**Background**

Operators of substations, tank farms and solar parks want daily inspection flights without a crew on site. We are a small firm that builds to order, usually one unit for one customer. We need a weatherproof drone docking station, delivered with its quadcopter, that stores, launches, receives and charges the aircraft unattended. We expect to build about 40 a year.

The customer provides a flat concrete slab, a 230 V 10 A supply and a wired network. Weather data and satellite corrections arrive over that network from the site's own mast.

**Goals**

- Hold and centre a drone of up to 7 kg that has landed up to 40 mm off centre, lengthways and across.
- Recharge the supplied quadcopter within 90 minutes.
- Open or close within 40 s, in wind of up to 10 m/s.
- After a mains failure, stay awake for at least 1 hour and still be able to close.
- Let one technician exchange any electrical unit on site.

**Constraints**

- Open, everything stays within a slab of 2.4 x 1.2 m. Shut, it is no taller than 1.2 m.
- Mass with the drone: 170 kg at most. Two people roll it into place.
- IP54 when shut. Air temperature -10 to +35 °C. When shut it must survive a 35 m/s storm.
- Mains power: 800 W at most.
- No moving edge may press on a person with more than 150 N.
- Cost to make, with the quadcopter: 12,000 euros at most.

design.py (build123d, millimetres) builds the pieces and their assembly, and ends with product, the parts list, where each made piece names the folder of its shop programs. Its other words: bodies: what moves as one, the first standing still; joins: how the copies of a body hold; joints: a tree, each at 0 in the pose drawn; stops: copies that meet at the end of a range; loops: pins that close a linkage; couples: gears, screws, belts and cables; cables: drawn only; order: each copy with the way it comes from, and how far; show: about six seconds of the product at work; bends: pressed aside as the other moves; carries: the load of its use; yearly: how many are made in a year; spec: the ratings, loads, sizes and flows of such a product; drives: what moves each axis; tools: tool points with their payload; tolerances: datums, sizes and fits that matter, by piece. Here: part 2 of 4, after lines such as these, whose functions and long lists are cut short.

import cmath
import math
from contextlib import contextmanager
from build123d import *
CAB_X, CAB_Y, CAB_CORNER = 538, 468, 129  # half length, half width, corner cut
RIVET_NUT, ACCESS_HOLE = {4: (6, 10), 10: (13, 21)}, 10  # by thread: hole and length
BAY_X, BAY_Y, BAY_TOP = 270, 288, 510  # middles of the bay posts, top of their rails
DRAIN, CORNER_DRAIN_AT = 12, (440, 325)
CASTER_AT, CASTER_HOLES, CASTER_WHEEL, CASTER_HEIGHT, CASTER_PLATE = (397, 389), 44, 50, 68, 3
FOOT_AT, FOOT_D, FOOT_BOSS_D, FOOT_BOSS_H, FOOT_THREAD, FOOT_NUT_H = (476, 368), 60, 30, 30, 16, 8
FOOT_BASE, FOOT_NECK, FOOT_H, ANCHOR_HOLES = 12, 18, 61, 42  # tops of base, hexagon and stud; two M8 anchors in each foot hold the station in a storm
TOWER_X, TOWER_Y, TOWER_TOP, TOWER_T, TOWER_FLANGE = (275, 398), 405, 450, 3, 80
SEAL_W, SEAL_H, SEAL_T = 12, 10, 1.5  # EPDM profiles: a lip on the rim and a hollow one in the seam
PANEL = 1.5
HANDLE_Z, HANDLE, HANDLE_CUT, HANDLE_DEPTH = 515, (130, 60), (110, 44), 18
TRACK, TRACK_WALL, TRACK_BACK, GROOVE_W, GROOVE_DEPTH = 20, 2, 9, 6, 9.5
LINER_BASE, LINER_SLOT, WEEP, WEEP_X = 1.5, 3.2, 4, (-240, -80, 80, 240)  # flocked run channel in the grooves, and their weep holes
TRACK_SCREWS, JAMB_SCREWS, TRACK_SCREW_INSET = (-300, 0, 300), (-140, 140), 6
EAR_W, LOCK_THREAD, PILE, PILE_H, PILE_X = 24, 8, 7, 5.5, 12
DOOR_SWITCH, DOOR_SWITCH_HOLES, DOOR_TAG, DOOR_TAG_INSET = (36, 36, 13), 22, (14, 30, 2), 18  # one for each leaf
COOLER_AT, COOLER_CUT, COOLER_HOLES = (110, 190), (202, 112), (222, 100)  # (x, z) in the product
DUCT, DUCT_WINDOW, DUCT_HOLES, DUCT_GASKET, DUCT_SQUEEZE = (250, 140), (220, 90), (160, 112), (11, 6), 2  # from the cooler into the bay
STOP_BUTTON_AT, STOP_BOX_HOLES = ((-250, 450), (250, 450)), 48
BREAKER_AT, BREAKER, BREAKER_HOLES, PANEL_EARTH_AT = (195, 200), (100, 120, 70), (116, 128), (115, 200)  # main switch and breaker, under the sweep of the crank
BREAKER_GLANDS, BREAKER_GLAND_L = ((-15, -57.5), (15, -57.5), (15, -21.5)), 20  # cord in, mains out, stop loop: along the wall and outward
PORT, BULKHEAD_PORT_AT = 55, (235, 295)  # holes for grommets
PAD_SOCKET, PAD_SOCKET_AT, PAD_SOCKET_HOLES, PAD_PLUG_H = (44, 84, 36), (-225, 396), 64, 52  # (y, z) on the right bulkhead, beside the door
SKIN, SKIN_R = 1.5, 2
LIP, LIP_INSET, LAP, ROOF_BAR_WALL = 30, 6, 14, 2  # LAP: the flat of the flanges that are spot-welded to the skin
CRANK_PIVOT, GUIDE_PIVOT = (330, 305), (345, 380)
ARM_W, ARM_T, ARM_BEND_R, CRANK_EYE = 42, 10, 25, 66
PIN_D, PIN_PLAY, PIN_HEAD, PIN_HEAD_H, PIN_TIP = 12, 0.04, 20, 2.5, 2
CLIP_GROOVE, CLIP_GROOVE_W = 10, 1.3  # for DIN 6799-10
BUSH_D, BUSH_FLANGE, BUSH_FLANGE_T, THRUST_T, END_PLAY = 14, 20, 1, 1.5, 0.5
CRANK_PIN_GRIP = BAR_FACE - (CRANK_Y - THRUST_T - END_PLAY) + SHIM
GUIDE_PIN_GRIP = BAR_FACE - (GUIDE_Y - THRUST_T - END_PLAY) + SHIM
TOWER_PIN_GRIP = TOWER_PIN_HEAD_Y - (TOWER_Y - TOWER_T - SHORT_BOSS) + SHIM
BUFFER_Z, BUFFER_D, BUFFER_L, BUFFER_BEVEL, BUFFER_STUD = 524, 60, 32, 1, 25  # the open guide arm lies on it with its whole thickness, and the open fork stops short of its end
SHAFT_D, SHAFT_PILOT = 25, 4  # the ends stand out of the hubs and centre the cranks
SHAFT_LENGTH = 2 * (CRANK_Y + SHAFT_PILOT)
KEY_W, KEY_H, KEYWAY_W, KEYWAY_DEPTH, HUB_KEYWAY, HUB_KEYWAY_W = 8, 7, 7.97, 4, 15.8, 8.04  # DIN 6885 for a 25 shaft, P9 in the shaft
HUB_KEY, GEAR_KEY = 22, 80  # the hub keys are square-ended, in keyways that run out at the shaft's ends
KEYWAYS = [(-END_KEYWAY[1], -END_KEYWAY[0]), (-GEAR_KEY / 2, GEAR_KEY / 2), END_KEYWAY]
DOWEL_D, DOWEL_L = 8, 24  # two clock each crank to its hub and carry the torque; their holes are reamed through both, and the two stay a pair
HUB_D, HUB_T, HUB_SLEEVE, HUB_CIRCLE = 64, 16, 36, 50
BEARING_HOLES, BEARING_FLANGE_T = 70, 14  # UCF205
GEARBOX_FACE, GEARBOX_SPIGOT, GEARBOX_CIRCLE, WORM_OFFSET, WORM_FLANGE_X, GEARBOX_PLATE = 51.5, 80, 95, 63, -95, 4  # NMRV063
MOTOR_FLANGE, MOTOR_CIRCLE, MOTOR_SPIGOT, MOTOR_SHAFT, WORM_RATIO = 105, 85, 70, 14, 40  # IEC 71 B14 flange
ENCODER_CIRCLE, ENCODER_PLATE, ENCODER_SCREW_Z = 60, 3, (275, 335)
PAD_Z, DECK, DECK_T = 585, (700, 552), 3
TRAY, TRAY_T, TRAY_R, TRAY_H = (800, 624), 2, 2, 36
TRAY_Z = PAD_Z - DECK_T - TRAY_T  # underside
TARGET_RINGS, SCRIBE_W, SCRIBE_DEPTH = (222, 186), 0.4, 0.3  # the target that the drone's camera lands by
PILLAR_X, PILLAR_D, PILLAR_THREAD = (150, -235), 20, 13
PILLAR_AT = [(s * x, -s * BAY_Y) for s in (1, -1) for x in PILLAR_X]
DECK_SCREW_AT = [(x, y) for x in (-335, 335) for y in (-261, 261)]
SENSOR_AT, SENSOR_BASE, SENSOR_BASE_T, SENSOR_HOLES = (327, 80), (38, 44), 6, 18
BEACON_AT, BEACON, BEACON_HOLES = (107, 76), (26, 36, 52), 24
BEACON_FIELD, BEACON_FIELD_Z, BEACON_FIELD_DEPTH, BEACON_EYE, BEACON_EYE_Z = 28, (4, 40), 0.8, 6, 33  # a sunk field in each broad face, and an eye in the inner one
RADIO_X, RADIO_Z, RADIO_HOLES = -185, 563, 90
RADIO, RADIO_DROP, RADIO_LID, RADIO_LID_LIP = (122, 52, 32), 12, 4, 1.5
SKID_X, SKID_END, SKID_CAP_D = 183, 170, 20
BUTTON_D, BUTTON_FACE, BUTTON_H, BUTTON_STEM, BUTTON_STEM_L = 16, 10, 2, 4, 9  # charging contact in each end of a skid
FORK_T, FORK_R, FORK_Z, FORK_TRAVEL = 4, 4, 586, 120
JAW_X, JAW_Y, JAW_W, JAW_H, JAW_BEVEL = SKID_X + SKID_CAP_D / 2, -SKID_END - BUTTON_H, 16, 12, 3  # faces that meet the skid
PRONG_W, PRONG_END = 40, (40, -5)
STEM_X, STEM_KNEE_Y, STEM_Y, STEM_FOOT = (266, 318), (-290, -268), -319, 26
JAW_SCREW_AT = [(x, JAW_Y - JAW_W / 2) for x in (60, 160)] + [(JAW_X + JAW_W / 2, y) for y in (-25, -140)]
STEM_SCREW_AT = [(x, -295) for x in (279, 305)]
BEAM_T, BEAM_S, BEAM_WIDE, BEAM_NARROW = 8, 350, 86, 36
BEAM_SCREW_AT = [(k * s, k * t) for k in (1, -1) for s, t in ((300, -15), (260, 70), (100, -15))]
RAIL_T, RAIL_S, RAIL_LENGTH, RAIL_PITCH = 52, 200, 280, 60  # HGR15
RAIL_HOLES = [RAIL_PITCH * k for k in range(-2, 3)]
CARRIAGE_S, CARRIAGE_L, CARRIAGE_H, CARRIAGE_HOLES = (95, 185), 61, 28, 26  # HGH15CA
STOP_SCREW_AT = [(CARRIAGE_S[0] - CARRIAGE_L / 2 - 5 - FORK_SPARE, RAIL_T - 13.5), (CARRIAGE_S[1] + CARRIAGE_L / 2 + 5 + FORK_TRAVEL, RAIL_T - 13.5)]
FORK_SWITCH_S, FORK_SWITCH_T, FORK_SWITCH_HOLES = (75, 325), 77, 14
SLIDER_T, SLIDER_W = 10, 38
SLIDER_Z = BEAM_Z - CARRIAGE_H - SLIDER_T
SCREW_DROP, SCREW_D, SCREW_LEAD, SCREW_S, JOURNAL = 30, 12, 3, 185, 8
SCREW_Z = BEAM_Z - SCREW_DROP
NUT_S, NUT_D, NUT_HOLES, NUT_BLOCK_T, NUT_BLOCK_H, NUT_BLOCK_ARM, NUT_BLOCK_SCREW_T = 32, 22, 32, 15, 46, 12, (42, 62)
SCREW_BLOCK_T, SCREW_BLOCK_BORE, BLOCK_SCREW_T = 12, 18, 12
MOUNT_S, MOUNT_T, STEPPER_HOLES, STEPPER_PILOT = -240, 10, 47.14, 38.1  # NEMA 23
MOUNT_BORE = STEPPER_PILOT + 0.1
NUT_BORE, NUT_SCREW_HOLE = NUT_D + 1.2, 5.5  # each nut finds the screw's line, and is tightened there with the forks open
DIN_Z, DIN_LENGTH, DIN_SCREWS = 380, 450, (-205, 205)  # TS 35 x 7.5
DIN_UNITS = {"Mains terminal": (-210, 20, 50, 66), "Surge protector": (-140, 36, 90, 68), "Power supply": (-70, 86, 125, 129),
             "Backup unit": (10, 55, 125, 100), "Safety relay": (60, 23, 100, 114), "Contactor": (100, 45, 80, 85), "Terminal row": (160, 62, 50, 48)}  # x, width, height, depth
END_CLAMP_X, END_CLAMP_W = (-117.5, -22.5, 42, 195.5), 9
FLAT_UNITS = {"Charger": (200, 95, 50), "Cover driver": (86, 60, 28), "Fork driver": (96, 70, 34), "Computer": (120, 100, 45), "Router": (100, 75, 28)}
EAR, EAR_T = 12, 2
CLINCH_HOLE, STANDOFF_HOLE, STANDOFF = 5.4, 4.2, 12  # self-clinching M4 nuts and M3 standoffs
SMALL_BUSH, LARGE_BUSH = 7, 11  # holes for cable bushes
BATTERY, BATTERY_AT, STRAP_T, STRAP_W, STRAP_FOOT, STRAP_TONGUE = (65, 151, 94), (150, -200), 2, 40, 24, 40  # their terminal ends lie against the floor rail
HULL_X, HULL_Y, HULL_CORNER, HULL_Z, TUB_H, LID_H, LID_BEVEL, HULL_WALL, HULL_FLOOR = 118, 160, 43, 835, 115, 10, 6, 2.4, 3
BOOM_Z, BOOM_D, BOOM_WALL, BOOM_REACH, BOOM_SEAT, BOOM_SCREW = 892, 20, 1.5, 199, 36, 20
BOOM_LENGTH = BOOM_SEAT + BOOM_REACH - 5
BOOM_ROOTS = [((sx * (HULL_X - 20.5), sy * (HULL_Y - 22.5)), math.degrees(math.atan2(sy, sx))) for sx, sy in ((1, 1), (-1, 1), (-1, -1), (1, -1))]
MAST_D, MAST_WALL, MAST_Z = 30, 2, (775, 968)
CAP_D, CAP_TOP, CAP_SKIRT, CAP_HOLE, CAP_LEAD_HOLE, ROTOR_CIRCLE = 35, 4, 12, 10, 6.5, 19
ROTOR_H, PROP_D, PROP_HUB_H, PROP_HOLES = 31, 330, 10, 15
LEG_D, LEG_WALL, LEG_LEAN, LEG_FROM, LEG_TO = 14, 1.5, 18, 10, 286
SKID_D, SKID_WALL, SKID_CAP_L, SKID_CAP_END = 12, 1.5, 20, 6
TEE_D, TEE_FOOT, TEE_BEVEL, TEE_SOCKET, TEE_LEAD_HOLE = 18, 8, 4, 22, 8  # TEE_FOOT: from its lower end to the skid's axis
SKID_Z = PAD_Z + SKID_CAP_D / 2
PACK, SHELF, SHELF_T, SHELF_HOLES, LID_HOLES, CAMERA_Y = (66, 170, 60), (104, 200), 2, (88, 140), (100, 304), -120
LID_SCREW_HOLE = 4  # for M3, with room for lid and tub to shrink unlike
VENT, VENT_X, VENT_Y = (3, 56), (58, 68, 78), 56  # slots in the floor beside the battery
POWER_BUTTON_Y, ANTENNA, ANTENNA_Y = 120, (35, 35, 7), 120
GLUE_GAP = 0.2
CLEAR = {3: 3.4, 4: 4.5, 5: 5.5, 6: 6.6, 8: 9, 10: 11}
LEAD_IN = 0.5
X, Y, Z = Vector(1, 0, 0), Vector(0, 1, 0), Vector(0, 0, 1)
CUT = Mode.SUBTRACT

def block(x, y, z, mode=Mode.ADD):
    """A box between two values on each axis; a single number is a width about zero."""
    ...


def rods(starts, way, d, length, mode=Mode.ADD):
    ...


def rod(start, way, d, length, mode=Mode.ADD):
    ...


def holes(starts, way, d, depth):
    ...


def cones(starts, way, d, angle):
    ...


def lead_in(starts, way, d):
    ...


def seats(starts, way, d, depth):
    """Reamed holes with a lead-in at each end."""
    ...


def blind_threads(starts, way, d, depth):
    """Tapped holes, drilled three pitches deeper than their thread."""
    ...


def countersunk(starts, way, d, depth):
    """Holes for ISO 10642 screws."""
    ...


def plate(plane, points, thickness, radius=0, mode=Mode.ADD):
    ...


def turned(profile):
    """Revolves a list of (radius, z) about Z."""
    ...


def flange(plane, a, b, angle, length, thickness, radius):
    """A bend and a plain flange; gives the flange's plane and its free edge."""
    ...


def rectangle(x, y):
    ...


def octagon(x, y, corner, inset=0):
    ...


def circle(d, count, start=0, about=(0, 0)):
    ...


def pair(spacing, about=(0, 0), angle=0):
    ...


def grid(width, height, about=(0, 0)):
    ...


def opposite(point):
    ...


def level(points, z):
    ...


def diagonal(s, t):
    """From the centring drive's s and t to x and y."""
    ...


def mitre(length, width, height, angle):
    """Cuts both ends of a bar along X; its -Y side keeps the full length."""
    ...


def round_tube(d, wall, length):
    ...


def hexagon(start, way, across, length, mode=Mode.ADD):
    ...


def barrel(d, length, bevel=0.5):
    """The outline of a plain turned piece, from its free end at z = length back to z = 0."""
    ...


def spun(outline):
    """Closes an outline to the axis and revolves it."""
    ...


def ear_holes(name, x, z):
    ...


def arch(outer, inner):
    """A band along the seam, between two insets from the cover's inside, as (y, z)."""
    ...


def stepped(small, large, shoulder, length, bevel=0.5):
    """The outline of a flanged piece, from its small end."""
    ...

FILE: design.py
def pin_outline(grip):
    return stepped(PIN_D - PIN_PLAY, PIN_HEAD, PIN_HEAD_H, PIN_HEAD_H + grip + CLIP_GROOVE_W + PIN_TIP)


def pivot_pin(grip):
    with BuildPart() as pin:
        spun(pin_outline(grip))
        rod((0, 0, PIN_HEAD_H + grip), Z, PIN_D, CLIP_GROOVE_W, CUT)
        rod((0, 0, PIN_HEAD_H + grip), Z, CLIP_GROOVE, CLIP_GROOVE_W)
    return pin.part


def make_tower_pin():
    return pivot_pin(TOWER_PIN_GRIP)


def make_crank_pin():
    return pivot_pin(CRANK_PIN_GRIP)


def make_guide_pin():
    return pivot_pin(GUIDE_PIN_GRIP)


def make_cross_shaft():
    """Along X, with its three keyways up."""
    with BuildPart() as shaft:
        rod((-SHAFT_LENGTH / 2, 0, 0), X, SHAFT_D, SHAFT_LENGTH)
        chamfer(shaft.edges().filter_by(GeomType.CIRCLE), LEAD_IN)
        with BuildSketch(Plane.XY.offset(SHAFT_D / 2 - KEYWAY_DEPTH)):
            for start, end in KEYWAYS:
                with Locations(((start + end) / 2, 0)):
                    SlotOverall(end - start, KEYWAY_W)
        extrude(amount=KEYWAY_DEPTH, mode=CUT)
    return shaft.part


HUB_OUTLINE = stepped(HUB_SLEEVE, HUB_D, HUB_T, HUB_KEY)
HUB_BORE = SHAFT_D + 0.02  # H7


def make_crank_hub():
    with BuildPart() as hub:
        spun(HUB_OUTLINE)
        holes([(0, 0, 0)], Z, HUB_BORE, HUB_KEY)
        lead_in([(0, 0, HUB_KEY)], -Z, HUB_BORE)
        block((0, HUB_KEYWAY), HUB_KEYWAY_W, (0, HUB_KEY), CUT)
        holes(level(circle(HUB_CIRCLE, 4, 45), 0), Z, 6, HUB_T)
        seats(level(pair(HUB_CIRCLE, angle=90), 0), Z, DOWEL_D, HUB_T)
        holes([(HUB_D / 2, 0, HUB_T / 2 + 1)], -X, 6, HUB_D / 2)
    return hub.part


ENCODER_POST_HOLES = [(BAY_X - CRANK_PIVOT[0], z - CRANK_PIVOT[1]) for z in ENCODER_SCREW_Z]


def make_encoder_plate():
    with BuildPart() as sheet:
        plate(Plane.XY, rectangle((ENCODER_POST_HOLES[0][0] - 10, 40), 82), ENCODER_PLATE, 6)
        holes([(0, 0, 0)], Z, SHAFT_D + 7, ENCODER_PLATE)
        holes(level(ENCODER_POST_HOLES, 0), Z, CLEAR[5], ENCODER_PLATE)  # wide, so that the encoder finds the shaft's line
        holes(level(circle(ENCODER_CIRCLE, 3), 0), Z, CLEAR[3], ENCODER_PLATE)
    return sheet.part


# ================================================================ pad and centring drive
SENSOR_SCREW_AT = [p for at in opposite(SENSOR_AT) for p in pair(SENSOR_HOLES, at, 90)]
BEACON_SCREW_AT = [p for at in opposite(BEACON_AT) for p in pair(BEACON_HOLES, at, 90)]
BEAM_TOP_SCREW_AT = [diagonal(*p) for p in BEAM_SCREW_AT]


def pad_fitting_holes(thickness):
    holes(level(SENSOR_SCREW_AT + BEACON_SCREW_AT, 0), Z, CLEAR[3], thickness)
    holes(level(opposite(SENSOR_AT) + opposite(BEACON_AT), 0), Z, SMALL_BUSH, thickness)


def make_tray():
    base = rectangle(*(size - 2 * (TRAY_T + TRAY_R) for size in TRAY))
    with BuildPart() as tray:
        plate(Plane.XY, base, TRAY_T)
        for a, b in zip(base, base[1:] + base[:1]):
            flange(Plane.XY, a, b, -90, TRAY_H - TRAY_T - TRAY_R, TRAY_T, TRAY_R)
        pad_fitting_holes(TRAY_T)
        holes(level(DECK_SCREW_AT + BEAM_TOP_SCREW_AT, 0), Z, CLEAR[4], TRAY_T)
        holes(level(PILLAR_AT, 0), Z, CLEAR[5], TRAY_T)
        holes([(*p, 0) for at in STOP_SCREW_AT for p in opposite(diagonal(*at))], Z, 8, TRAY_T)  # over the tips of the stop screws
        holes([(x, TRAY[1] / 2, z) for x, z in pair(RADIO_HOLES, (RADIO_X, RADIO_Z - TRAY_Z))], -Y, CLEAR[4], TRAY_T)
        holes([(RADIO_X, TRAY[1] / 2, RADIO_Z - TRAY_Z)], -Y, LARGE_BUSH, TRAY_T)
    return tray.part


def make_deck():
    with BuildPart() as deck:
        plate(Plane.XY, rectangle(*DECK), DECK_T, 2)
        with BuildSketch(Plane.XY.offset(DECK_T)):
            for d in TARGET_RINGS:
                Circle((d + SCRIBE_W) / 2)
                Circle((d - SCRIBE_W) / 2, mode=CUT)
        extrude(amount=-SCRIBE_DEPTH, mode=CUT)
        pad_fitting_holes(DECK_T)
        countersunk(level(DECK_SCREW_AT + BEAM_TOP_SCREW_AT, DECK_T), -Z, 4, DECK_T)
    return deck.part


PILLAR_OUTLINE = barrel(PILLAR_D, TRAY_Z - BAY_TOP)


def make_pillar():
    with BuildPart() as pillar:
        spun(PILLAR_OUTLINE)
        blind_threads([(0, 0, 0)], Z, 5, PILLAR_THREAD)
        blind_threads([(0, 0, TRAY_Z - BAY_TOP)], -Z, 5, PILLAR_THREAD)
    return pillar.part


BLOCK_SCREW_AT = [(s, k * BLOCK_SCREW_T) for s in (SCREW_S + SCREW_BLOCK_T / 2, -SCREW_S - SCREW_BLOCK_T / 2, MOUNT_S + MOUNT_T / 2) for k in (-1, 1)]


def make_beam():
    half = [(BEAM_S, -BEAM_NARROW), (BEAM_S, BEAM_WIDE), (45, BEAM_WIDE), (-5, BEAM_NARROW)]
    both = lambda points: level([p for at in points for p in opposite(at)], 0)
    with BuildPart() as beam:
        plate(Plane.XY, half + [(-s, -t) for s, t in half], BEAM_T, 5)
        holes(level(BEAM_SCREW_AT, 0) + both([(RAIL_S + s, RAIL_T) for s in RAIL_HOLES]), Z, 4, BEAM_T)
        holes(both(STOP_SCREW_AT), Z, 6, BEAM_T)
        holes([(*p, 0) for s in FORK_SWITCH_S for p in pair(FORK_SWITCH_HOLES, (s, FORK_SWITCH_T))], Z, 3, BEAM_T)
        countersunk(level(BLOCK_SCREW_AT, BEAM_T), -Z, 4, BEAM_T)
    return beam.part


def hanger(width, below, thickness):
    """A block that hangs from the beam, about the lead screw."""
    plate(Plane.XY, rectangle(width, (-below, SCREW_DROP)), thickness, 2)
    blind_threads([(s * BLOCK_SCREW_T, SCREW_DROP, thickness / 2) for s in (-1, 1)], -Y, 4, 9.5)


BEARING_608 = (22, 7)
BEARING_SEAT = BEARING_608[0] - 0.02  # N7


def make_screw_block():
    with BuildPart() as housing:
        hanger(40, 20, SCREW_BLOCK_T)
        holes([(0, 0, SCREW_BLOCK_T)], -Z, BEARING_SEAT, BEARING_608[1])
        lead_in([(0, 0, SCREW_BLOCK_T)], -Z, BEARING_SEAT)
        holes([(0, 0, 0)], Z, SCREW_BLOCK_BORE, SCREW_BLOCK_T)
    return housing.part


def make_motor_mount():
    with BuildPart() as mount:
        hanger(2 * SCREW_DROP, SCREW_DROP, MOUNT_T)
        holes([(0, 0, 0)], Z, MOUNT_BORE, MOUNT_T)
        lead_in([(0, 0, 0)], Z, MOUNT_BORE)
        holes(level(grid(STEPPER_HOLES, STEPPER_HOLES), 0), Z, 4, MOUNT_T)
    return mount.part


def make_nut_block():
    """Joins a lead nut to the underside of its slider."""
    half, step, tip, seat = NUT_BLOCK_H / 2, RAIL_T - SLIDER_W / 2 - 7, RAIL_T + SLIDER_W / 2, SLIDER_Z - SCREW_Z
    under = seat - NUT_BLOCK_ARM
    with BuildPart() as bracket:
        with BuildSketch() as outline:
            Polygon((-half, -half), (step, -half), (step + 10, under), (tip, under), (tip, seat), (step, seat), (step, half), (-half, half), align=None)
            fillet([v for v in outline.vertices() if v.X < tip - 1], 6)
        extrude(amount=NUT_BLOCK_T)
        holes([(0, 0, 0)], Z, NUT_BORE, NUT_BLOCK_T)
        lead_in([(0, 0, 0)], Z, NUT_BORE)
        holes(level(pair(NUT_HOLES, angle=90), 0), Z, NUT_SCREW_HOLE, NUT_BLOCK_T)
        holes([(t, under, NUT_BLOCK_T / 2) for t in NUT_BLOCK_SCREW_T], Y, CLEAR[5], NUT_BLOCK_ARM)
    return bracket.part


CARRIAGE_SCREW_AT = [diagonal(*p) for s in CARRIAGE_S for p in grid(CARRIAGE_HOLES, CARRIAGE_HOLES, (s, RAIL_T))]
NUT_BLOCK_SCREW_AT = [diagonal(NUT_S + NUT_BLOCK_T / 2, t) for t in NUT_BLOCK_SCREW_T]


def make_slider():
    """Origin under the pad's middle, with the forks clamped."""
    inner, outer, end = RAIL_T - SLIDER_W / 2, RAIL_T + SLIDER_W / 2, STEM_Y + FORK_T + FORK_R + 2
    knees = [(x, t * math.sqrt(2) - x) for x, t in zip(STEM_X, (inner, outer))]
    with BuildPart() as slider:
        plate(Plane.XY, [diagonal(NUT_S - 2, inner), knees[0], (STEM_X[0], end), (STEM_X[1], end), knees[1], diagonal(NUT_S - 2, outer)], SLIDER_T, 4)
        holes(level(CARRIAGE_SCREW_AT, 0), Z, CLEAR[4], SLIDER_T)
        holes(level(STEM_SCREW_AT + NUT_BLOCK_SCREW_AT, 0), Z, 5, SLIDER_T)
    return slider.part


def make_fork():
    """Two prongs and a stem that turns down round the pad's edge. Origin over the pad's middle."""
    x0, y0 = JAW_X + 2, JAW_Y - 2
    x1, y1, edge = x0 + PRONG_W - 3, y0 - PRONG_W, STEM_Y + FORK_T + FORK_R
    outline = [(x0, y0), (PRONG_END[0], y0), (PRONG_END[0], y1), (x0 - 8, y1), (STEM_X[0], STEM_KNEE_Y[0]), (STEM_X[0], edge),
               (STEM_X[1], edge), (STEM_X[1], STEM_KNEE_Y[1]), (x1, y0 - 3), (x1, PRONG_END[1]), (x0, PRONG_END[1])]
    with BuildPart() as fork:
        with BuildSketch() as top:
            Polygon(*outline, align=None)
            fillet([v for v in top.vertices() if math.dist((v.X, v.Y), outline[2]) < 1 or math.dist((v.X, v.Y), outline[9]) < 1], 18)
        extrude(amount=FORK_T)
        leg = flange(Plane.XY, (STEM_X[0], edge), (STEM_X[1], edge), -90, FORK_Z - SLIDER_Z - 2 * FORK_R, FORK_T, FORK_R)
        flange(*leg, -90, STEM_FOOT, FORK_T, FORK_R)
        countersunk(level(JAW_SCREW_AT, 0), Z, 4, FORK_T)
        holes(level(STEM_SCREW_AT, SLIDER_Z - FORK_Z), -Z, CLEAR[5], FORK_T)
    return fork.part


CONTACT_D, CONTACT_Z = 5, SKID_Z - FORK_Z - FORK_T


def make_jaw():
    """The acetal edge that pushes the skid into the fork's corner."""
    x, y = JAW_X + JAW_W, JAW_Y - JAW_W
    with BuildPart() as jaw:
        with BuildSketch() as outline:
            Polygon((JAW_X, JAW_Y), (PRONG_END[0], JAW_Y), (PRONG_END[0], y), (x, y), (x, PRONG_END[1]), (JAW_X, PRONG_END[1]), align=None)
            fillet(outline.vertices(), 4)
        extrude(amount=JAW_H)
        chamfer(jaw.faces().sort_by(Axis.Z)[-1].edges(), JAW_BEVEL)
        holes(level(JAW_SCREW_AT, 0), Z, 4, JAW_H)
        holes([(SKID_X, y, CONTACT_Z)], Y, CONTACT_D, JAW_W)  # M5 for the charging contact
    return jaw.part


def make_sensor_base():
    with BuildPart() as base:
        plate(Plane.XY, rectangle(*SENSOR_BASE), SENSOR_BASE_T, 3)
        holes(level(pair(SENSOR_HOLES, angle=90), 0), Z, CLEAR[3], SENSOR_BASE_T)
        holes([(0, 0, 0)], Z, 7, SENSOR_BASE_T)
    return base.part


def make_beacon_post():
    (width, depth, height), (low, high) = BEACON, BEACON_FIELD_Z
    with BuildPart() as post:
        plate(Plane.XY, rectangle(width, depth), height - 6, 2)
        plate(Plane.XY.offset(height - 6), rectangle(width - 10, depth - 14), 6, 2)
        for s in (1, -1):
            face, floor = s * width / 2, s * (width / 2 - BEACON_FIELD_DEPTH)
            plate(Plane.XZ.offset(-BEACON_FIELD / 2), [(face, low), (floor, low), (floor, high - 2 * BEACON_FIELD_DEPTH), (face, high)], BEACON_FIELD, mode=CUT)
        holes([(-width / 2, 0, BEACON_EYE_Z)], X, BEACON_EYE, 3)
        holes([(0, 0, 0)], Z, 9, height - 6)
        cones([(0, 0, height - 6)], Z, 9, 90)
        holes([(0, 0, 0)], Z, 5.2, height)
        holes(level(pair(BEACON_HOLES, angle=90), 0), Z, 2.3, 11)
    return post.part


# ================================================================ drone
def hull(inset=0):
    return octagon(HULL_X, HULL_Y, HULL_CORNER, inset)


LEG_WAY = Vector(-math.sin(math.radians(LEG_LEAN)), 0, math.cos(math.radians(LEG_LEAN)))
SOCKET_TOP = BOOM_Z - HULL_Z + BOOM_D / 2 + 4
SHELF_Z = HULL_FLOOR + PACK[2]


def make_tub():
    floor, height = Plane.XY.offset(HULL_FLOOR), BOOM_Z - HULL_Z
    with BuildPart() as tub:
        plate(Plane.XY, hull(), TUB_H)
        plate(floor, hull(HULL_WALL), TUB_H, mode=CUT)
        for (x, y), angle in BOOM_ROOTS:  # boom sockets
            out = X.rotate(Axis.Z, angle)
            plate(Plane((x, y, HULL_FLOOR), x_dir=out, z_dir=Z), rectangle((-BOOM_SEAT - 3, -1), BOOM_D + 8), SOCKET_TOP - HULL_FLOOR)
            holes([(x, y, height)], -out, BOOM_D + GLUE_GAP, BOOM_SEAT)
            lead_in([(x, y, height)], -out, BOOM_D + GLUE_GAP)
            holes([(x, y, height)], -out, BOOM_D - 2 * BOOM_WALL, BOOM_SEAT + 3)
            screw = Vector(x, y, SOCKET_TOP) - out * BOOM_SCREW
            holes([screw], -Z, 3.8, SOCKET_TOP - height)
            holes([screw], -Z, 2.7, 35)
        for s in (1, -1):  # leg sockets
            way, skid = Vector(s * LEG_WAY.X, 0, LEG_WAY.Z), Vector(s * SKID_X, 0, SKID_Z - HULL_Z)
            block((s * 80, s * (HULL_X - 1)), 26, (HULL_FLOOR, 42))
            for y in (-9, 13):  # ribs to the battery cradle
                plate(Plane.XZ.offset(-y), [(s * x, z) for x, z in ((PACK[0] / 2 + 2, HULL_FLOOR), (80, HULL_FLOOR), (80, 42), (PACK[0] / 2 + 2, HULL_FLOOR + 14))], 4)
            holes([skid], way, LEG_D + GLUE_GAP, LEG_TO + GLUE_GAP)
            holes([skid], way, LEG_D - 2 * LEG_WALL, LEG_TO + 20)
        plate(floor, rectangle(PACK[0] + 6, PACK[1] + 6), 14)  # battery cradle
        plate(floor, rectangle(PACK[0] + 0.6, PACK[1] + 0.6), 14, mode=CUT)
        rods(level(grid(*SHELF_HOLES), HULL_FLOOR), Z, 10, PACK[2])
        holes(level(grid(*SHELF_HOLES), SHELF_Z), -Z, 4, 8)
        rods(level(grid(*LID_HOLES), HULL_FLOOR), Z, 13, TUB_H - HULL_FLOOR)
        holes(level(grid(*LID_HOLES), TUB_H), -Z, 4, 8)
        holes([(0, CAMERA_Y, 0)], Z, 15, HULL_FLOOR)
        holes([(0, POWER_BUTTON_Y, 0)], Z, 8.4, HULL_FLOOR)
        with Locations(*[p for x in VENT_X for p in grid(2 * x, 2 * VENT_Y)]):
            Box(*VENT, 2 * HULL_FLOOR, mode=CUT)
    return tub.part


def make_lid():
    with BuildPart() as lid:
        plate(Plane.XY, hull(), LID_H)
        chamfer(lid.faces().sort_by(Axis.Z)[-1].edges(), LID_BEVEL)
        plate(Plane.XY, hull(LID_BEVEL + 1), LID_H - HULL_WALL, mode=CUT)
        rods(level(grid(*LID_HOLES), 0), Z, 12, LID_H - LID_BEVEL + 3)
        holes(level(grid(*LID_HOLES), 0), Z, LID_SCREW_HOLE, LID_H)
        holes(level(grid(*LID_HOLES), LID_H - LID_BEVEL), Z, 6.6, LID_BEVEL)
    return lid.part


def make_shelf():
    with BuildPart() as shelf:  # holds the battery down and carries the avionics
        plate(Plane.XY, rectangle(*SHELF), SHELF_T, 10)
        holes(level(grid(*SHELF_HOLES), 0), Z, CLEAR[3], SHELF_T)
    return shelf.part


def make_boom():
    with BuildPart() as boom:
        round_tube(BOOM_D, BOOM_WALL, BOOM_LENGTH)
        holes([(-BOOM_D / 2, 0, BOOM_SEAT - BOOM_SCREW)], X, 3.8, BOOM_D)
    return boom.part


def make_mast():
    length = MAST_Z[1] - MAST_Z[0]
    with BuildPart() as mast:
        round_tube(MAST_D, MAST_WALL, length)
        holes([(-MAST_D / 2, 0, BOOM_Z - MAST_Z[0])], X, BOOM_D, MAST_D / 2)
        holes([(0, -MAST_D / 2, length - CAP_SKIRT / 2)], Y, 3.1, MAST_D)
    return mast.part


CAP_OUTLINE, CAP_BORE = barrel(CAP_D, CAP_TOP + CAP_SKIRT), MAST_D + 0.1


def make_motor_cap():
    """Motor face on z = 0, skirt up."""
    with BuildPart() as cap:
        spun(CAP_OUTLINE)
        holes([(0, 0, CAP_TOP)], Z, CAP_BORE, CAP_SKIRT)
        lead_in([(0, 0, CAP_TOP + CAP_SKIRT)], -Z, CAP_BORE)
        holes([(0, 0, 0)], Z, CAP_HOLE, CAP_TOP)
        holes(level(circle(ROTOR_CIRCLE, 4), 0), Z, CLEAR[3], CAP_TOP)
        holes(level(circle(ROTOR_CIRCLE, 1, -45), 0), Z, CAP_LEAD_HOLE, CAP_TOP)
        holes([(0, -CAP_D / 2, CAP_TOP + CAP_SKIRT / 2)], Y, CLEAR[3], CAP_D)
    return cap.part


def make_leg():
    with BuildPart() as leg:
        round_tube(LEG_D, LEG_WALL, LEG_TO - LEG_FROM)
    return leg.part


SKID_LENGTH = 2 * (SKID_END - SKID_CAP_END)


def make_skid():
    with BuildPart() as skid:
        round_tube(SKID_D, SKID_WALL, SKID_LENGTH)
        holes([(SKID_D / 2, 0, SKID_LENGTH / 2)], -X, 6, SKID_D / 2)  # for the charging lead
    return skid.part


TEE_L, TEE_BORE = TEE_FOOT + LEG_FROM + TEE_SOCKET, LEG_D + GLUE_GAP
TEE_OUTLINE = [*barrel(TEE_D, TEE_L)[:2], (TEE_D / 2, TEE_BEVEL), (TEE_D / 2 - TEE_BEVEL, 0)]


def make_skid_tee():
    """Leg along Z, skid along X."""
    with BuildPart() as tee:
        spun(TEE_OUTLINE)
        holes([(0, 0, TEE_L)], -Z, TEE_BORE, TEE_SOCKET + GLUE_GAP)
        lead_in([(0, 0, TEE_L)], -Z, TEE_BORE)
        holes([(0, 0, TEE_FOOT)], Z, TEE_LEAD_HOLE, LEG_FROM)
        holes([(-TEE_D / 2, 0, TEE_FOOT)], X, SKID_D + GLUE_GAP, TEE_D)
    return tee.part


SKID_CAP_OUTLINE, SKID_CAP_BORE = [*barrel(SKID_CAP_D, SKID_CAP_L, 1)[:2], (SKID_CAP_D / 2, (SKID_CAP_D - BUTTON_D) / 2), (BUTTON_D / 2, 0)], SKID_D + GLUE_GAP


def make_skid_cap():
    with BuildPart() as cap:
        spun(SKID_CAP_OUTLINE)
        holes([(0, 0, SKID_CAP_END)], Z, SKID_CAP_BORE, SKID_CAP_L)
        lead_in([(0, 0, SKID_CAP_L)], -Z, SKID_CAP_BORE)
        holes([(0, 0, 0)], Z, BUTTON_STEM + GLUE_GAP, SKID_CAP_END)
    return cap.part


# The button's 30 degree cone begins higher than a free plunger stands out of its jaw, so it wipes the plunger in from any side.
BUTTON_OUTLINE = [*barrel(BUTTON_STEM, BUTTON_H + BUTTON_STEM_L, 0.3)[:2], (BUTTON_STEM / 2, BUTTON_H), (BUTTON_D / 2, BUTTON_H), (BUTTON_D / 2, BUTTON_H - 0.3), (BUTTON_FACE / 2, 0)]


def make_contact_button():
    with BuildPart() as button:
        spun(BUTTON_OUTLINE)
    return button.part


def shank(d, length):
    lead = min(0.12 * d, 0.6)
    return [(0, -length), (d / 2 - lead, -length), (d / 2, lead - length)]


def cap_screw(d, length):
    head, key = {3: (5.5, 2.5), 4: (7, 3), 5: (8.5, 4), 6: (10, 5), 8: (13, 6), 10: (16, 8)}[d]
    with BuildPart() as screw:
        turned([*shank(d, length), (d / 2, 0), (head / 2, 0), (head / 2, 0.9 * d), (0.45 * head, d), (0, d)])
        hexagon((0, 0, d), -Z, key, 0.55 * d, CUT)
    return screw.part


def button_screw(d, length):
    head, key = {3: (5.7, 2), 4: (7.6, 2.5), 5: (9.5, 3)}[d]
    with BuildPart() as screw:
        turned([*shank(d, length), (d / 2, 0), (head / 2, 0), (head / 2, 0.08 * d), (0.44 * head, 0.24 * d), (0.22 * head, 0.55 * d), (0, 0.55 * d)])
        hexagon((0, 0, 0.55 * d), -Z, key, 0.33 * d, CUT)
    return screw.part


def countersunk_screw(d, length):
    with BuildPart() as screw:
        turned([*shank(d, length), (d / 2, -0.62 * d), (1.12 * d, 0), (0, 0)])
        hexagon((0, 0, 0), -Z, 2.5, 1.6, CUT)
    return screw.part


def set_screw(d, length):
    with BuildPart() as screw:
        turned([*shank(d, length), (d / 2, 0), (0, 0)])
        hexagon((0, 0, 0), -Z, d / 2, d / 2, CUT)
    return screw.part


def tapping_screw(d, length):
    with BuildPart() as screw:
        turned([(0, -length), (0.3, -length), (d / 2, 0.8 * d - length), (d / 2, 0), (0.95 * d, 0), (0.95 * d, 0.45 * d), (0.6 * d, 0.83 * d), (0, 0.83 * d)])
    return screw.part


def nut(d, across, height):
    with BuildPart() as hex_nut:
        hexagon((0, 0, 0), Z, across, height)
        holes([(0, 0, 0)], Z, d, height)
    return hex_nut.part


def lock_nut(d, across, metal, height):
    with BuildPart() as hex_nut:
        hexagon((0, 0, 0), Z, across, metal)
        rod((0, 0, 0), Z, 0.9 * across, height)
        holes([(0, 0, 0)], Z, d, height)
    return hex_nut.part


def rivet_nut(d):
    """Flush with z = 0; drawn as supplied, without the fold behind the wall"""
    outside, length = RIVET_NUT[d]
    with BuildPart() as sleeve:
        rod((0, 0, 0), -Z, outside, length)
        holes([(0, 0, 0)], -Z, d + 0.4, 0.4 * length)
        holes([(0, 0, 0)], -Z, d, length)
    return sleeve.part


def clinch_nut():
    with BuildPart() as press_nut:
        turned([(2, -0.9), (CLINCH_HOLE / 2, -0.9), (CLINCH_HOLE / 2, 0), (3.95, 0), (3.95, 2), (2, 2)])
    return press_nut.part


def clinch_stud(d, length):
    with BuildPart() as stud:
        turned([(0, 0), (d / 2, 0), (d / 2, length - 0.6), (d / 2 - 0.6, length), (0, length)])
    return stud.part


def ring(bore, outside, height):
    with BuildPart() as sleeve:
        round_tube(outside, (outside - bore) / 2, height)
    return sleeve.part


def make_e_clip():
    with BuildPart() as clip:
        round_tube(20, (20 - CLIP_GROOVE) / 2, 1.2)
        block((0, 10), 8.7, (0, 1.2), CUT)
    return clip.part


def make_bush():
    with BuildPart() as bush:
        turned([(PIN_D / 2 + 0.02, 0), (BUSH_FLANGE / 2, 0), (BUSH_FLANGE / 2, BUSH_FLANGE_T), (BUSH_D / 2, BUSH_FLANGE_T), (BUSH_D / 2, BUSH_FLANGE_T + ARM_T), (PIN_D / 2 + 0.02, BUSH_FLANGE_T + ARM_T)])
    return bush.part


def make_gear_key():
    with BuildPart() as parallel_key:
        with BuildSketch():
            SlotOverall(GEAR_KEY, KEY_W)
        extrude(amount=KEY_H)
    return parallel_key.part


def make_dowel():
    with BuildPart() as pin:
        spun(barrel(DOWEL_D, DOWEL_L, 0.8))
    return pin.part


def make_caster_fork():
    """Hangs from z = 0; the wheel trails 16."""
    axle = CASTER_WHEEL / 2 - CASTER_HEIGHT
    with BuildPart() as fork:
        plate(Plane.XY, rectangle(58, 58), -CASTER_PLATE, 5)
        holes(level(grid(CASTER_HOLES, CASTER_HOLES), 0), -Z, CLEAR[5], CASTER_PLATE)
        rod((0, 0, -3), -Z, 42, 11)
        for y in (-11, 13):
            plate(Plane.XZ.offset(-y), [(-15, -12), (15, -12), (-8, axle - 7), (-24, axle - 7)], 2)
        rod((-16, -15, axle), Y, 6, 30)
    return fork.part


def make_caster_wheel():
    with BuildPart() as wheel:
        rod((0, 0, -10.8), Z, CASTER_WHEEL, 21.6)
        fillet(wheel.edges().filter_by(GeomType.CIRCLE), 4)
        holes([(0, 0, -11)], Z, 6.1, 22)
    return wheel.part


def make_foot():
    with BuildPart() as foot:
        turned([(0, 0), (FOOT_D / 2, 0), (FOOT_D / 2, 7), (14, FOOT_BASE), (FOOT_THREAD / 2, FOOT_BASE), (FOOT_THREAD / 2, FOOT_H), (0, FOOT_H)])
        holes(level(pair(ANCHOR_HOLES, angle=90), 0), Z, CLEAR[8], FOOT_BASE)
        holes(level(pair(ANCHOR_HOLES, angle=90), 7), Z, 16.5, FOOT_BASE)
        hexagon((0, 0, FOOT_BASE), Z, 19, FOOT_NECK - FOOT_BASE)
    return foot.part


def make_handle():
    length, width = (size - 0.3 for size in HANDLE_CUT)
    with BuildPart() as handle:
        plate(Plane.XY, rectangle(*HANDLE), 3, 5)
        plate(Plane.XY, rectangle(length, width), -HANDLE_DEPTH, 3)
        plate(Plane.XY.offset(3), rectangle(length - 3, (1.5 - width / 2, 8)), -HANDLE_DEPTH - 1.5, 2, CUT)
        plate(Plane.XY, rectangle(length - 3, width - 3), 1.5 - HANDLE_DEPTH, 2, CUT)
        for s in (1, -1):  # barbs
            plate(Plane.YZ.offset(-15), [(s * (width / 2 - 0.5), -PANEL), (s * (width / 2 + 0.7), -PANEL), (s * (width / 2 - 0.5), -PANEL - 6)], 30)
    return handle.part

def make_rim_seal():
    """Its lip leans inward, the way the covers come, and is laid down by 5 with little force: it still seals under a rim that stands 4 too high, and one that sags comes to rest on it."""
    with BuildPart() as seal:
        for inset, mode in ((1, Mode.ADD), (1 + SEAL_T * math.sqrt(2), CUT)):
            with BuildSketch(Plane.XY.offset(SEAL_T)) as root:
                Polygon(*octagon(CAB_X, CAB_Y, CAB_CORNER, inset), align=None)
            with BuildSketch(Plane.XY.offset(SEAL_H)) as tip:
                Polygon(*octagon(CAB_X, CAB_Y, CAB_CORNER, inset + SEAL_H - SEAL_T), align=None)
            loft([root.sketch, tip.sketch], ruled=True, mode=mode)
        plate(Plane.XY, octagon(CAB_X, CAB_Y, CAB_CORNER, 1), SEAL_T)
        plate(Plane.XY, octagon(CAB_X, CAB_Y, CAB_CORNER, 1 + SEAL_W), SEAL_T, mode=CUT)
    return seal.part


def make_seam_seal():
    with BuildPart() as seal:
        plate(Plane.XY, arch(LIP_INSET, LIP_INSET + SEAL_W), SEAL_W)
    return seal.part


def liner(length, weeps=()):
    """Lies in a groove of a door profile, whose length and mitres it shares; the groove's middle is at z = 0."""
    root = TRACK / 2 - GROOVE_DEPTH
    with BuildPart() as channel:
        block(length, (root, TRACK / 2), GROOVE_W)
        block(length, (root + LINER_BASE, TRACK / 2), LINER_SLOT, CUT)
        mitre(length, TRACK, TRACK, 45)
        for x in weeps:
            block((x - WEEP, x + WEEP), (root, root + LINER_BASE), LINER_SLOT, CUT)
    return channel.part


def make_door_switch():
    """About the middle of its two screws; it reaches along -x to its leaf's tag."""
    with BuildPart() as switch:
        plate(Plane.XY, rectangle((TRACK_SCREW_INSET - DOOR_SWITCH[0], TRACK_SCREW_INSET), DOOR_SWITCH[1]), -DOOR_SWITCH[2], 3)
        holes(level(pair(DOOR_SWITCH_HOLES, angle=90), 0), -Z, CLEAR[4], DOOR_SWITCH[2])
    return switch.part


def make_duct_gasket():
    width, thickness = DUCT_GASKET
    with BuildPart() as gasket:
        plate(Plane.XY, rectangle(*(size - SKIN + width for size in DUCT)), thickness)
        plate(Plane.XY, rectangle(*(size - SKIN - width for size in DUCT)), thickness, mode=CUT)
    return gasket.part


def make_drain_plug():
    with BuildPart() as drain:
        spun([(DRAIN / 2 + 0.2, PANEL), (DRAIN / 2 + 0.2, 0), (DRAIN / 2 + 2, 0), (DRAIN / 2 + 2, -2)])
        holes([(0, 0, PANEL)], -Z, DRAIN - 3, PANEL + 1.5)
    return drain.part


def pad(length, width, height):
    with BuildPart() as strip:
        block(length, width, (0, height))
    return strip.part


def disc(d, height):
    with BuildPart() as dot:
        rod((0, 0, 0), Z, d, height)
    return dot.part


def make_door_lock():
    """Unlocked: its bolt is drawn in."""
    with BuildPart() as lock:
        turned([(0, -8), (LOCK_THREAD / 2, -8), (LOCK_THREAD / 2, 0), (13, 0), (13, 4), (10, 6), (10, 15), (8, 17), (0, 17)])
        block(1.5, 8, (11, 17), CUT)
    return lock.part


def make_buffer():
    with BuildPart() as buffer:
        turned([(0, -BUFFER_STUD), (5, -BUFFER_STUD), (5, 0), (14, 0), (14, 2), (BUFFER_D / 2, 2), (BUFFER_D / 2, BUFFER_L - BUFFER_BEVEL), (BUFFER_D / 2 - BUFFER_BEVEL, BUFFER_L), (0, BUFFER_L)])
        hexagon((0, 0, BUFFER_L), -Z, 8, 8, CUT)
    return buffer.part


def make_bearing_housing():
    with BuildPart() as housing:
        plate(Plane.XY, rectangle(95, 95), BEARING_FLANGE_T, 12)
        rod((0, 0, 0), Z, 68, 27)
        holes([(0, 0, 0)], Z, 34.1, 27)
        holes([(0, 0, 11)], Z, 42.1, 10)
        holes([(0, 0, 0)], Z, 52, 2)
        holes(level(grid(BEARING_HOLES, BEARING_HOLES), 0), Z, 12, BEARING_FLANGE_T)
        rod((0, -30, 20), -Y, 7, 12)  # grease nipple
    return housing.part


def make_bearing_ring():
    with BuildPart() as inner:
        rod((0, 0, 2), Z, 34, 34)
        rod((0, 0, 11.05), Z, 42, 9.9)
        holes([(0, 0, 0)], Z, SHAFT_D + 0.02, 36)
        holes([(17, 0, 31.5)], -X, 6, 17)
    return inner.part


def make_gearbox():
    """About its output, which lies along Z; the worm lies above it along X."""
    with BuildPart() as housing:
        plate(Plane.XY.offset(-42.5), rectangle(144, (-72, 102)), 85, 8)
        for y in (-50, -25, 0, 25):
            for s in (1, -1):
                block((s * 66, s * 72), (y - 7, y + 7), 70, CUT)
        rod((0, 0, -GEARBOX_FACE), Z, 110, 2 * GEARBOX_FACE)
        rod((0, 0, -GEARBOX_FACE - 1.5), Z, GEARBOX_SPIGOT, 2 * GEARBOX_FACE + 3)
        rod((-60, WORM_OFFSET, 0), -X, 62, 25)
        rod((WORM_FLANGE_X, WORM_OFFSET, 0), X, MOTOR_FLANGE, 10)
        holes([(0, 0, -60)], Z, 45.1, 120)
        holes([(0, 0, -15.05)], Z, 106, 30.1)
        holes([(WORM_FLANGE_X, WORM_OFFSET, 0)], X, 24.1, 200)
        holes([(-30.05, WORM_OFFSET, 0)], X, 30, 60.1)
        holes([(WORM_FLANGE_X, WORM_OFFSET, 0)], X, MOTOR_SPIGOT, 3)
        holes(level(circle(GEARBOX_CIRCLE, 4, 45), -GEARBOX_FACE), Z, 8, 16)
        holes([(WORM_FLANGE_X, y, z) for y, z in circle(MOTOR_CIRCLE, 4, 45, (WORM_OFFSET, 0))], X, 6, 10)
    return housing.part


def make_worm_wheel():
    with BuildPart() as wheel:
        rod((0, 0, -56), Z, 45, 112)
        rod((0, 0, -15), Z, 100, 30)
        holes([(0, 0, -56)], Z, SHAFT_D + 0.02, 112)
        block((0, HUB_KEYWAY), HUB_KEYWAY_W, 112, CUT)
    return wheel.part


def make_worm():
    """Along Z, from the motor's socket to the hexagon for a hand crank."""
    with BuildPart() as worm:
        rod((0, 0, WORM_FLANGE_X + 4), Z, 24, 164)
        rod((0, 0, -30), Z, 25, 60)
        hexagon((0, 0, 73), Z, 13, 16)
        holes([(0, 0, WORM_FLANGE_X)], Z, MOTOR_SHAFT, 32)
        block((0, 9.3), 5, (WORM_FLANGE_X, WORM_FLANGE_X + 32), CUT)
    return worm.part


def make_gear_motor():
    """Flange on z = 0; planetary stage, motor and brake behind it."""
    with BuildPart() as motor:
        turned([(0, 2.5), (MOTOR_SPIGOT / 2 - 0.05, 2.5), (MOTOR_SPIGOT / 2 - 0.05, 0), (MOTOR_FLANGE / 2, 0), (MOTOR_FLANGE / 2, -10), (31, -10), (31, -82), (28, -84), (0, -84)])
        plate(Plane.XY.offset(-84), octagon(30, 30, 14), -60)
        rod((0, 0, -144), -Z, 56, 36)
        block((28, 40), 26, (-142, -112))  # plug
        holes([(0, 0, 3)], -Z, MOTOR_SHAFT + 0.1, 139)
        holes([(0, 0, -95)], -Z, 30.1, 31)
        holes(level(circle(MOTOR_CIRCLE, 4, 45), 0), -Z, CLEAR[6], 10)
    return motor.part


def make_gear_motor_shaft():
    with BuildPart() as shaft:
        rod((0, 0, -134), Z, MOTOR_SHAFT, 164)
        rod((0, 0, -125.95), Z, 30, 30.9)
        block((0, 9), 5, (6, 26))  # key
    return shaft.part


def make_encoder():
    with BuildPart() as case:
        rod((0, 0, 0), Z, 72, 22)
        holes([(0, 0, 0)], Z, 38.2, 22)
        holes([(0, 0, 6)], Z, 50.2, 10)
        holes(level(circle(ENCODER_CIRCLE, 3), 0), Z, 3, 8)
        rod((0, 34, 11), Y, 12, 12)  # plug
    return case.part


def make_encoder_ring():
    with BuildPart() as rotor:
        rod((0, 0, 1), Z, 38, 44)
        rod((0, 0, 6.1), Z, 50, 9.8)
        holes([(0, 0, 0)], Z, SHAFT_D + 0.02, 45)
        holes([(19, 0, 35)], -X, 6, 19)
    return rotor.part


def make_arm_switch():
    """Its lock nut bears on z = 0."""
    with BuildPart() as switch:
        rod((0, 0, -TOWER_T - 0.5), Z, 8, 34)
        hexagon((0, 0, 0), Z, 13, 4)
    return switch.part


def make_rail():
    with BuildPart() as rail:
        block(RAIL_LENGTH, 15, (0, 15))
        for s in (1, -1):
            block(RAIL_LENGTH, (s * 5.5, s * 7.5), (6, 10), CUT)
        holes([(s, 0, 0) for s in RAIL_HOLES], Z, 4.5, 15)
        holes([(s, 0, 15) for s in RAIL_HOLES], -Z, 7.5, 5.3)
    return rail.part


def make_carriage():
    with BuildPart() as carriage:
        block(40, 34, (4.3, CARRIAGE_H))
        block(CARRIAGE_L, 33, (4.3, CARRIAGE_H - 1))
        block(CARRIAGE_L, 11.1, (0, 15), CUT)
        block(CARRIAGE_L, 15.1, (0, 6.05), CUT)
        block(CARRIAGE_L, 15.1, (9.95, 15.05), CUT)
        holes(level(grid(CARRIAGE_HOLES, CARRIAGE_HOLES), CARRIAGE_H), -Z, 4, 6)
    return carriage.part


def make_lead_screw():
    with BuildPart() as screw:
        rod((0, 0, -SCREW_S + 0.3), Z, SCREW_D, 2 * SCREW_S - 0.6)
        rod((0, 0, -SCREW_S - 32), Z, JOURNAL - 0.02, 2 * SCREW_S + 42)
    return screw.part


def make_lead_nut():
    with BuildPart() as lead_nut:
        rod((0, 0, -7), Z, 42, 7)
        rod((0, 0, 0), Z, NUT_D, 22)
        holes([(0, 0, -7)], Z, SCREW_D + 0.1, 29)
        holes(level(pair(NUT_HOLES, angle=90), -7), Z, 4, 7)
    return lead_nut.part


def make_coupling():
    with BuildPart() as coupling:
        round_tube(25, (25 - JOURNAL) / 2, 30)
        for z in (0, 19):
            block((0, 13), 1, (z, z + 11), CUT)
    return coupling.part


def make_stepper():
    with BuildPart() as motor:
        plate(Plane.XY, rectangle(56.4, 56.4), -5, 4)
        plate(Plane.XY.offset(-5), octagon(28.2, 28.2, 15.5), -71)
        plate(Plane.XY.offset(-76), octagon(27, 27, 15), -22)  # encoder
        rod((0, 0, 0), Z, STEPPER_PILOT, 1.6)
        holes([(0, 0, 2)], -Z, JOURNAL + 0.1, 82)
        holes([(0, 0, -15)], -Z, 36.1, 50)
        holes(level(grid(STEPPER_HOLES, STEPPER_HOLES), 0), -Z, 5, 5)
    return motor.part


def make_stepper_rotor():
    with BuildPart() as rotor:
        rod((0, 0, -78), Z, JOURNAL, 99)
        rod((0, 0, -64.95), Z, 36, 49.9)
    return rotor.part


def make_fork_switch():
    with BuildPart() as switch:
        block(28, 12, (0, 12))
        holes(level(pair(FORK_SWITCH_HOLES), 0), Z, 3.2, 12)
    return switch.part


def make_skid_sensor():
    with BuildPart() as sensor:
        plate(Plane.XY, rectangle(22, 28), 13, 2)
        holes([(-11, 0, 6)], X, 8, 1.5)  # lens
        holes(level(pair(SENSOR_HOLES, angle=90), 0), Z, 3, 8)
    return sensor.part


def make_beacon():
    with BuildPart() as lamp:
        rod((0, 0, 0), Z, 5, 8.6)
        fillet(lamp.edges().sort_by(Axis.Z)[-1], 2.3)
    return lamp.part


def make_radio():
    """About its two screws; its lid is at the back."""
    length, height, depth = RADIO
    with BuildPart() as radio:
        for lip, start, thickness in ((0, 0, depth), (RADIO_LID_LIP, depth - RADIO_LID, RADIO_LID)):
            plate(Plane.XZ.offset(-start), rectangle(length + 2 * lip, (-RADIO_DROP - lip, height - RADIO_DROP + lip)), -thickness, 2)
        holes([(x, 0, 0) for x, _ in pair(RADIO_HOLES)], Y, 4, 10)
    return radio.part


CONTACT_L = JAW_W + 6.5


def make_contact():
    """Its ball-nosed plunger stands 1.5 out of the jaw when free; here the button, which lies on the jaw, has pressed it in flush."""
    with BuildPart() as contact:
        rod((0, 0, 0), Z, 3, CONTACT_L)
        fillet(contact.edges().sort_by(Axis.Z)[0], 1.2)
        rod((0, 0, 1.5), Z, CONTACT_D, JAW_W)
        hexagon((0, 0, JAW_W), Z, 7, 2.5)
    return contact.part


def make_din_rail():
    with BuildPart() as rail:
        half = [(13.5, 0), (13.5, 6.5), (17.5, 6.5), (17.5, 7.5), (12.5, 7.5), (12.5, 1)]
        plate(Plane.YZ.offset(-DIN_LENGTH / 2), half + [(-y, z) for y, z in half[::-1]], DIN_LENGTH)
        holes([(x, 0, 0) for x in DIN_SCREWS], Z, 5.2, 1)
    return rail.part


def din_unit(name):
    _, width, height, depth = DIN_UNITS[name]
    with BuildPart() as unit:
        block(width, height, (2, 0.7 * depth))
        block(width, 0.55 * height, (2, depth))
        block(width, 33.8, (2, 7.5), CUT)  # sprung foot
        block(width, 35, (6.5, 7.5), CUT)
        poles = max(1, min(6, width // 11))
        holes([(width * ((k + 0.5) / poles - 0.5), s * 0.39 * height, 0.7 * depth) for k in range(poles) for s in (1, -1)], -Z, 4.5, 3)  # terminal screws
    return unit.part


def make_end_clamp():
    with BuildPart() as clamp:
        block(END_CLAMP_W, 50, (2, 35))
        block(END_CLAMP_W, 33.8, (2, 7.5), CUT)
        block(END_CLAMP_W, 35, (6.5, 7.5), CUT)
        holes([(0, 0, 35)], -Z, 6, 8)
    return clamp.part


def flat_unit(name):
    width, height, depth = FLAT_UNITS[name]
    with BuildPart() as unit:
        block(width + 2 * EAR, height, (0, EAR_T))
        block(width, height, (0, depth - 6))
        for k in range(-3, 4):  # fins
            block((k * width / 8 - 1, k * width / 8 + 1), height, (0, depth))
        holes(level(ear_holes(name, 0, 0), 0), Z, CLEAR[4], EAR_T)
    return unit.part


def make_battery():
    with BuildPart() as battery:
        plate(Plane.XY, rectangle(*BATTERY[:2]), BATTERY[2], 3)
        fillet(battery.faces().sort_by(Axis.Z)[-1].edges(), 2)
        for x in (-20, 20):
            block((x - 3, x + 3), (-66, -58), (0, BATTERY[2] + 6))
    return battery.part


def make_cooler():
    """Its flange lies on z = 0, the hot side outward."""
    with BuildPart() as cooler:
        plate(Plane.XY, rectangle(240, 130), 10, 4)
        block(200, 110, (-55, 55))
        for z, way in ((55, -Z), (-55, Z)):
            holes(level(pair(100), z), way, 86, 12)
            rods(level(pair(100), z), way, 32, 12)
        holes(level(grid(*COOLER_HOLES), 0), Z, 4, 8)
    return cooler.part


def make_breaker():
    """A box that is sealed all round, with its glands underneath. Its flange lies on z = 0, the flap outward."""
    with BuildPart() as breaker:
        plate(Plane.XY, rectangle(BREAKER_HOLES[0] + 14, BREAKER_HOLES[1] + 14), 10, 5)
        plate(Plane.XY.offset(10), rectangle(BREAKER[0] + 10, BREAKER[1] - 26), 14, 5)
        block(BREAKER[0], (BREAKER_GLAND_L - BREAKER[1] / 2, BREAKER[1] / 2), (-BREAKER[2], 0))
        rods([(x, -BREAKER[1] / 2, z) for x, z in BREAKER_GLANDS], Y, 20, BREAKER_GLAND_L)
        holes(level(grid(*BREAKER_HOLES), 0), Z, 4, 8)
    return breaker.part


def make_pad_socket():
    """Its back lies on z = 0, and its plug goes in from +y."""
    depth, width, height = PAD_SOCKET
    with BuildPart() as housing:
        plate(Plane.XZ.offset(-height / 2), rectangle(width, (0, depth)), height, 4)
        holes(level(pair(PAD_SOCKET_HOLES), 0), Z, 4, 10)
    return housing.part


def make_pad_plug():
    depth, width, height = PAD_SOCKET
    with BuildPart() as hood:
        plate(Plane.XZ.offset(-height / 2), rectangle(width, (2, depth - 2)), -PAD_PLUG_H, 4)
        for s in (1, -1):  # locking levers
            block((s * width / 2, s * (width / 2 + 3)), (height / 2 - 12, height / 2 + 14), (10, depth - 10))
    return hood.part


def make_stop_box():
    with BuildPart() as box:
        plate(Plane.XY, rectangle(68, 68), 44, 6)
        holes([(0, 0, 44)], -Z, 22.3, 16)
        holes(level(pair(STOP_BOX_HOLES), 0), Z, 4, 8)
    return box.part


def make_stop_button():
    with BuildPart() as button:
        turned([(0, 32), (11.1, 32), (11.1, 52), (20, 52), (20, 58), (14, 63), (0, 64)])
    return button.part


def make_gland():
    with BuildPart() as gland:
        rod((0, 0, -8), Z, 16, 8)
        hexagon((0, 0, 0), Z, 19, 3.5)
        turned([(0, 3.5), (7.6, 3.5), (7.6, 5.5), (10.6, 5.5), (10.6, 19), (7.6, 25), (0, 25)])
        holes([(0, 0, -8)], Z, 9, 33)
    return gland.part


def grommet(sheet):
    r = PORT / 2
    with BuildPart() as rubber:
        turned([(r - 4, -2), (r + 3, -2), (r + 3, 0), (r, 0), (r, sheet), (r + 3, sheet), (r + 3, sheet + 2), (r - 4, sheet + 2)])
    return rubber.part


def cable_bush(hole, length):
    with BuildPart() as bush:
        turned([(hole / 2 - 0.8, -1), (hole / 2 + 1.5, -1), (hole / 2 + 1.5, 0), (hole / 2 + 0.2, 0), (hole / 2 + 0.2, length), (hole / 2 - 0.8, length)])
    return bush.part


def make_cable_clip():
    with BuildPart() as clip:
        block(16, 20, (-2, 0))
        block(8, 10, (-11, 0))
        holes([(0, -5, -7)], Y, 3.6, 10)
    return clip.part


def plug(d, length):
    """Its cord leaves at z = 0."""
    with BuildPart() as body:
        turned([(0, 0), (0.25 * d, 0), (d / 2, 0.4 * length), (d / 2, length), (0.4 * d, length), (0.4 * d, 0.8 * length), (0, 0.8 * length)])
    return body.part


def make_rotor_stator():
    with BuildPart() as stator:
        rod((0, 0, 0), Z, 35, 6)
        rod((0, 0, 0), Z, 28, 25.9)
        holes([(0, 0, 0)], Z, 5.05, 26)
        holes([(0, 0, 0)], Z, 9, 3)
        holes(level(circle(ROTOR_CIRCLE, 4), 0), Z, 3, 6)
    return stator.part


def make_rotor_bell():
    with BuildPart() as bell:
        turned([(0, 1), (4, 1), (4, 2.95), (2.5, 2.95), (2.5, 26), (14.3, 26), (14.3, 7), (17.5, 7), (17.5, ROTOR_H - 2), (15.5, ROTOR_H), (2, ROTOR_H), (2, ROTOR_H + 4), (0, ROTOR_H + 4)])
        holes(level(pair(PROP_HOLES), ROTOR_H), -Z, 3, 4.8)
    return bell.part


def propeller(hand):
    """Two blades along X; hand 1 turns anticlockwise from above."""
    stations = ((12, 22, 16, 3), (40, 28, 16, 2.6), (100, 28, 11, 2), (PROP_D / 2, 24, 7, 1.4))  # radius, chord, pitch angle, thickness
    with BuildPart() as prop:
        rod((0, 0, 0), Z, 40, PROP_HUB_H)
        for s in (1, -1):
            sections = [Wire.make_ellipse(chord / 2, thick / 2, Plane((s * r, 0, PROP_HUB_H / 2), x_dir=(s * Y).rotate(Axis.X, s * hand * twist), z_dir=s * X)) for r, chord, twist, thick in stations]
            add(Solid.make_loft(sections, ruled=True))
        holes([(0, 0, 0)], Z, 4.05, PROP_HUB_H)
        holes(level(pair(PROP_HOLES), 0), Z, 3.2, PROP_HUB_H)
    return prop.part


def make_mast_plug():
    with BuildPart() as plug:
        turned([(0, -4), (MAST_D / 2 - 2, -4), (MAST_D / 2, -2), (MAST_D / 2, 0), (MAST_D / 2 - MAST_WALL + 0.03, 0), (MAST_D / 2 - MAST_WALL + 0.03, 12), (11, 12), (11, 0), (0, 0)])
    return plug.part


def module(length, width, height):
    with BuildPart() as case:
        plate(Plane.XY, rectangle(length, width), height, 3)
    return case.part


def make_camera():
    with BuildPart() as camera:
        plate(Plane.XY, rectangle(28, 28), 20, 2)
        rod((0, 0, 0), -Z, 14, 8)
    return camera.part


def make_power_button():
    """Its bezel bears on z = 0."""
    with BuildPart() as button:
        turned([(0, -12), (4, -12), (4, 0), (6, 0), (6, 2), (5, 3), (3.5, 3), (3.5, 7), (2.5, 8), (0, 8)])
    return button.part


def make_insert():
    with BuildPart() as insert:
        rod((0, 0, 0), -Z, 4, 4)
        holes([(0, 0, 0)], -Z, 3, 4)
    return insert.part


# ================================================================ places and order of assembly
PLACES, BODIES, JOINS, ORDER = {}, {"frame": []}, [], []
bench = {"frame": Location(), "body": "frame", "steps": ORDER}
UPRIGHT = Rot(90, 0, 0)  # stands a sheet drawn in (x, height) up, its +z toward -y
DIAGONAL = Rot(0, 0, -45)
HALVES = (("right", Rot(0, 0, 0)), ("left", Rot(0, 0, 180)))


@contextmanager
def working(frame=Location(), **changes):
    """What follows is placed in this frame, or on this body."""
    before = dict(bench)
    bench.update(changes, frame=bench["frame"] * frame)
    yield
    bench.update(before)


def in_product(move):
    return [round(v, 6) for v in (bench["frame"] * Pos(move)).position - bench["frame"].position]


def moves(path):
    if len(path) == 1:
        return {"from": in_product(path[0].normalized()), "travel": round(path[0].length)}
    return {"path": [in_product(move) for move in path]} if path else {}


@contextmanager
def built_aside(name, *path):
    """What follows is put together on the bench, then comes in along the path, which is given from its place outward."""
    steps = []
    with working(steps=steps):
        yield
    bench["steps"] += [{"group": name, "steps": steps}, {"put": ["@" + name], **moves(path)}]


def copy_of(piece, place, body=None):
    PLACES.setdefault(piece, []).append(bench["frame"] * place)
    name = f"{piece}-{len(PLACES[piece])}"
    BODIES.setdefault(body or bench["body"], []).append(name)
    return name


def step(names, *path):
    bench["steps"].append({"put": list(names), **moves(path)})
    return names


def fit(piece, place, *path, **joined):
    """One copy in one step; weld=[...], press=[...] and so on name what it is joined to."""
    name = step([copy_of(piece, place)], *path)[0]
    JOINS.extend([name, other, kind] for kind, others in joined.items() for other in others)
    return name


def fit_unit(parts, *path):
    """The parts of a bought unit, each as (piece, place, body)."""
    return step([copy_of(*part) for part in parts], *path)


def facing(point, way, across=None):
    return Plane(Vector(point), x_dir=across, z_dir=way).location
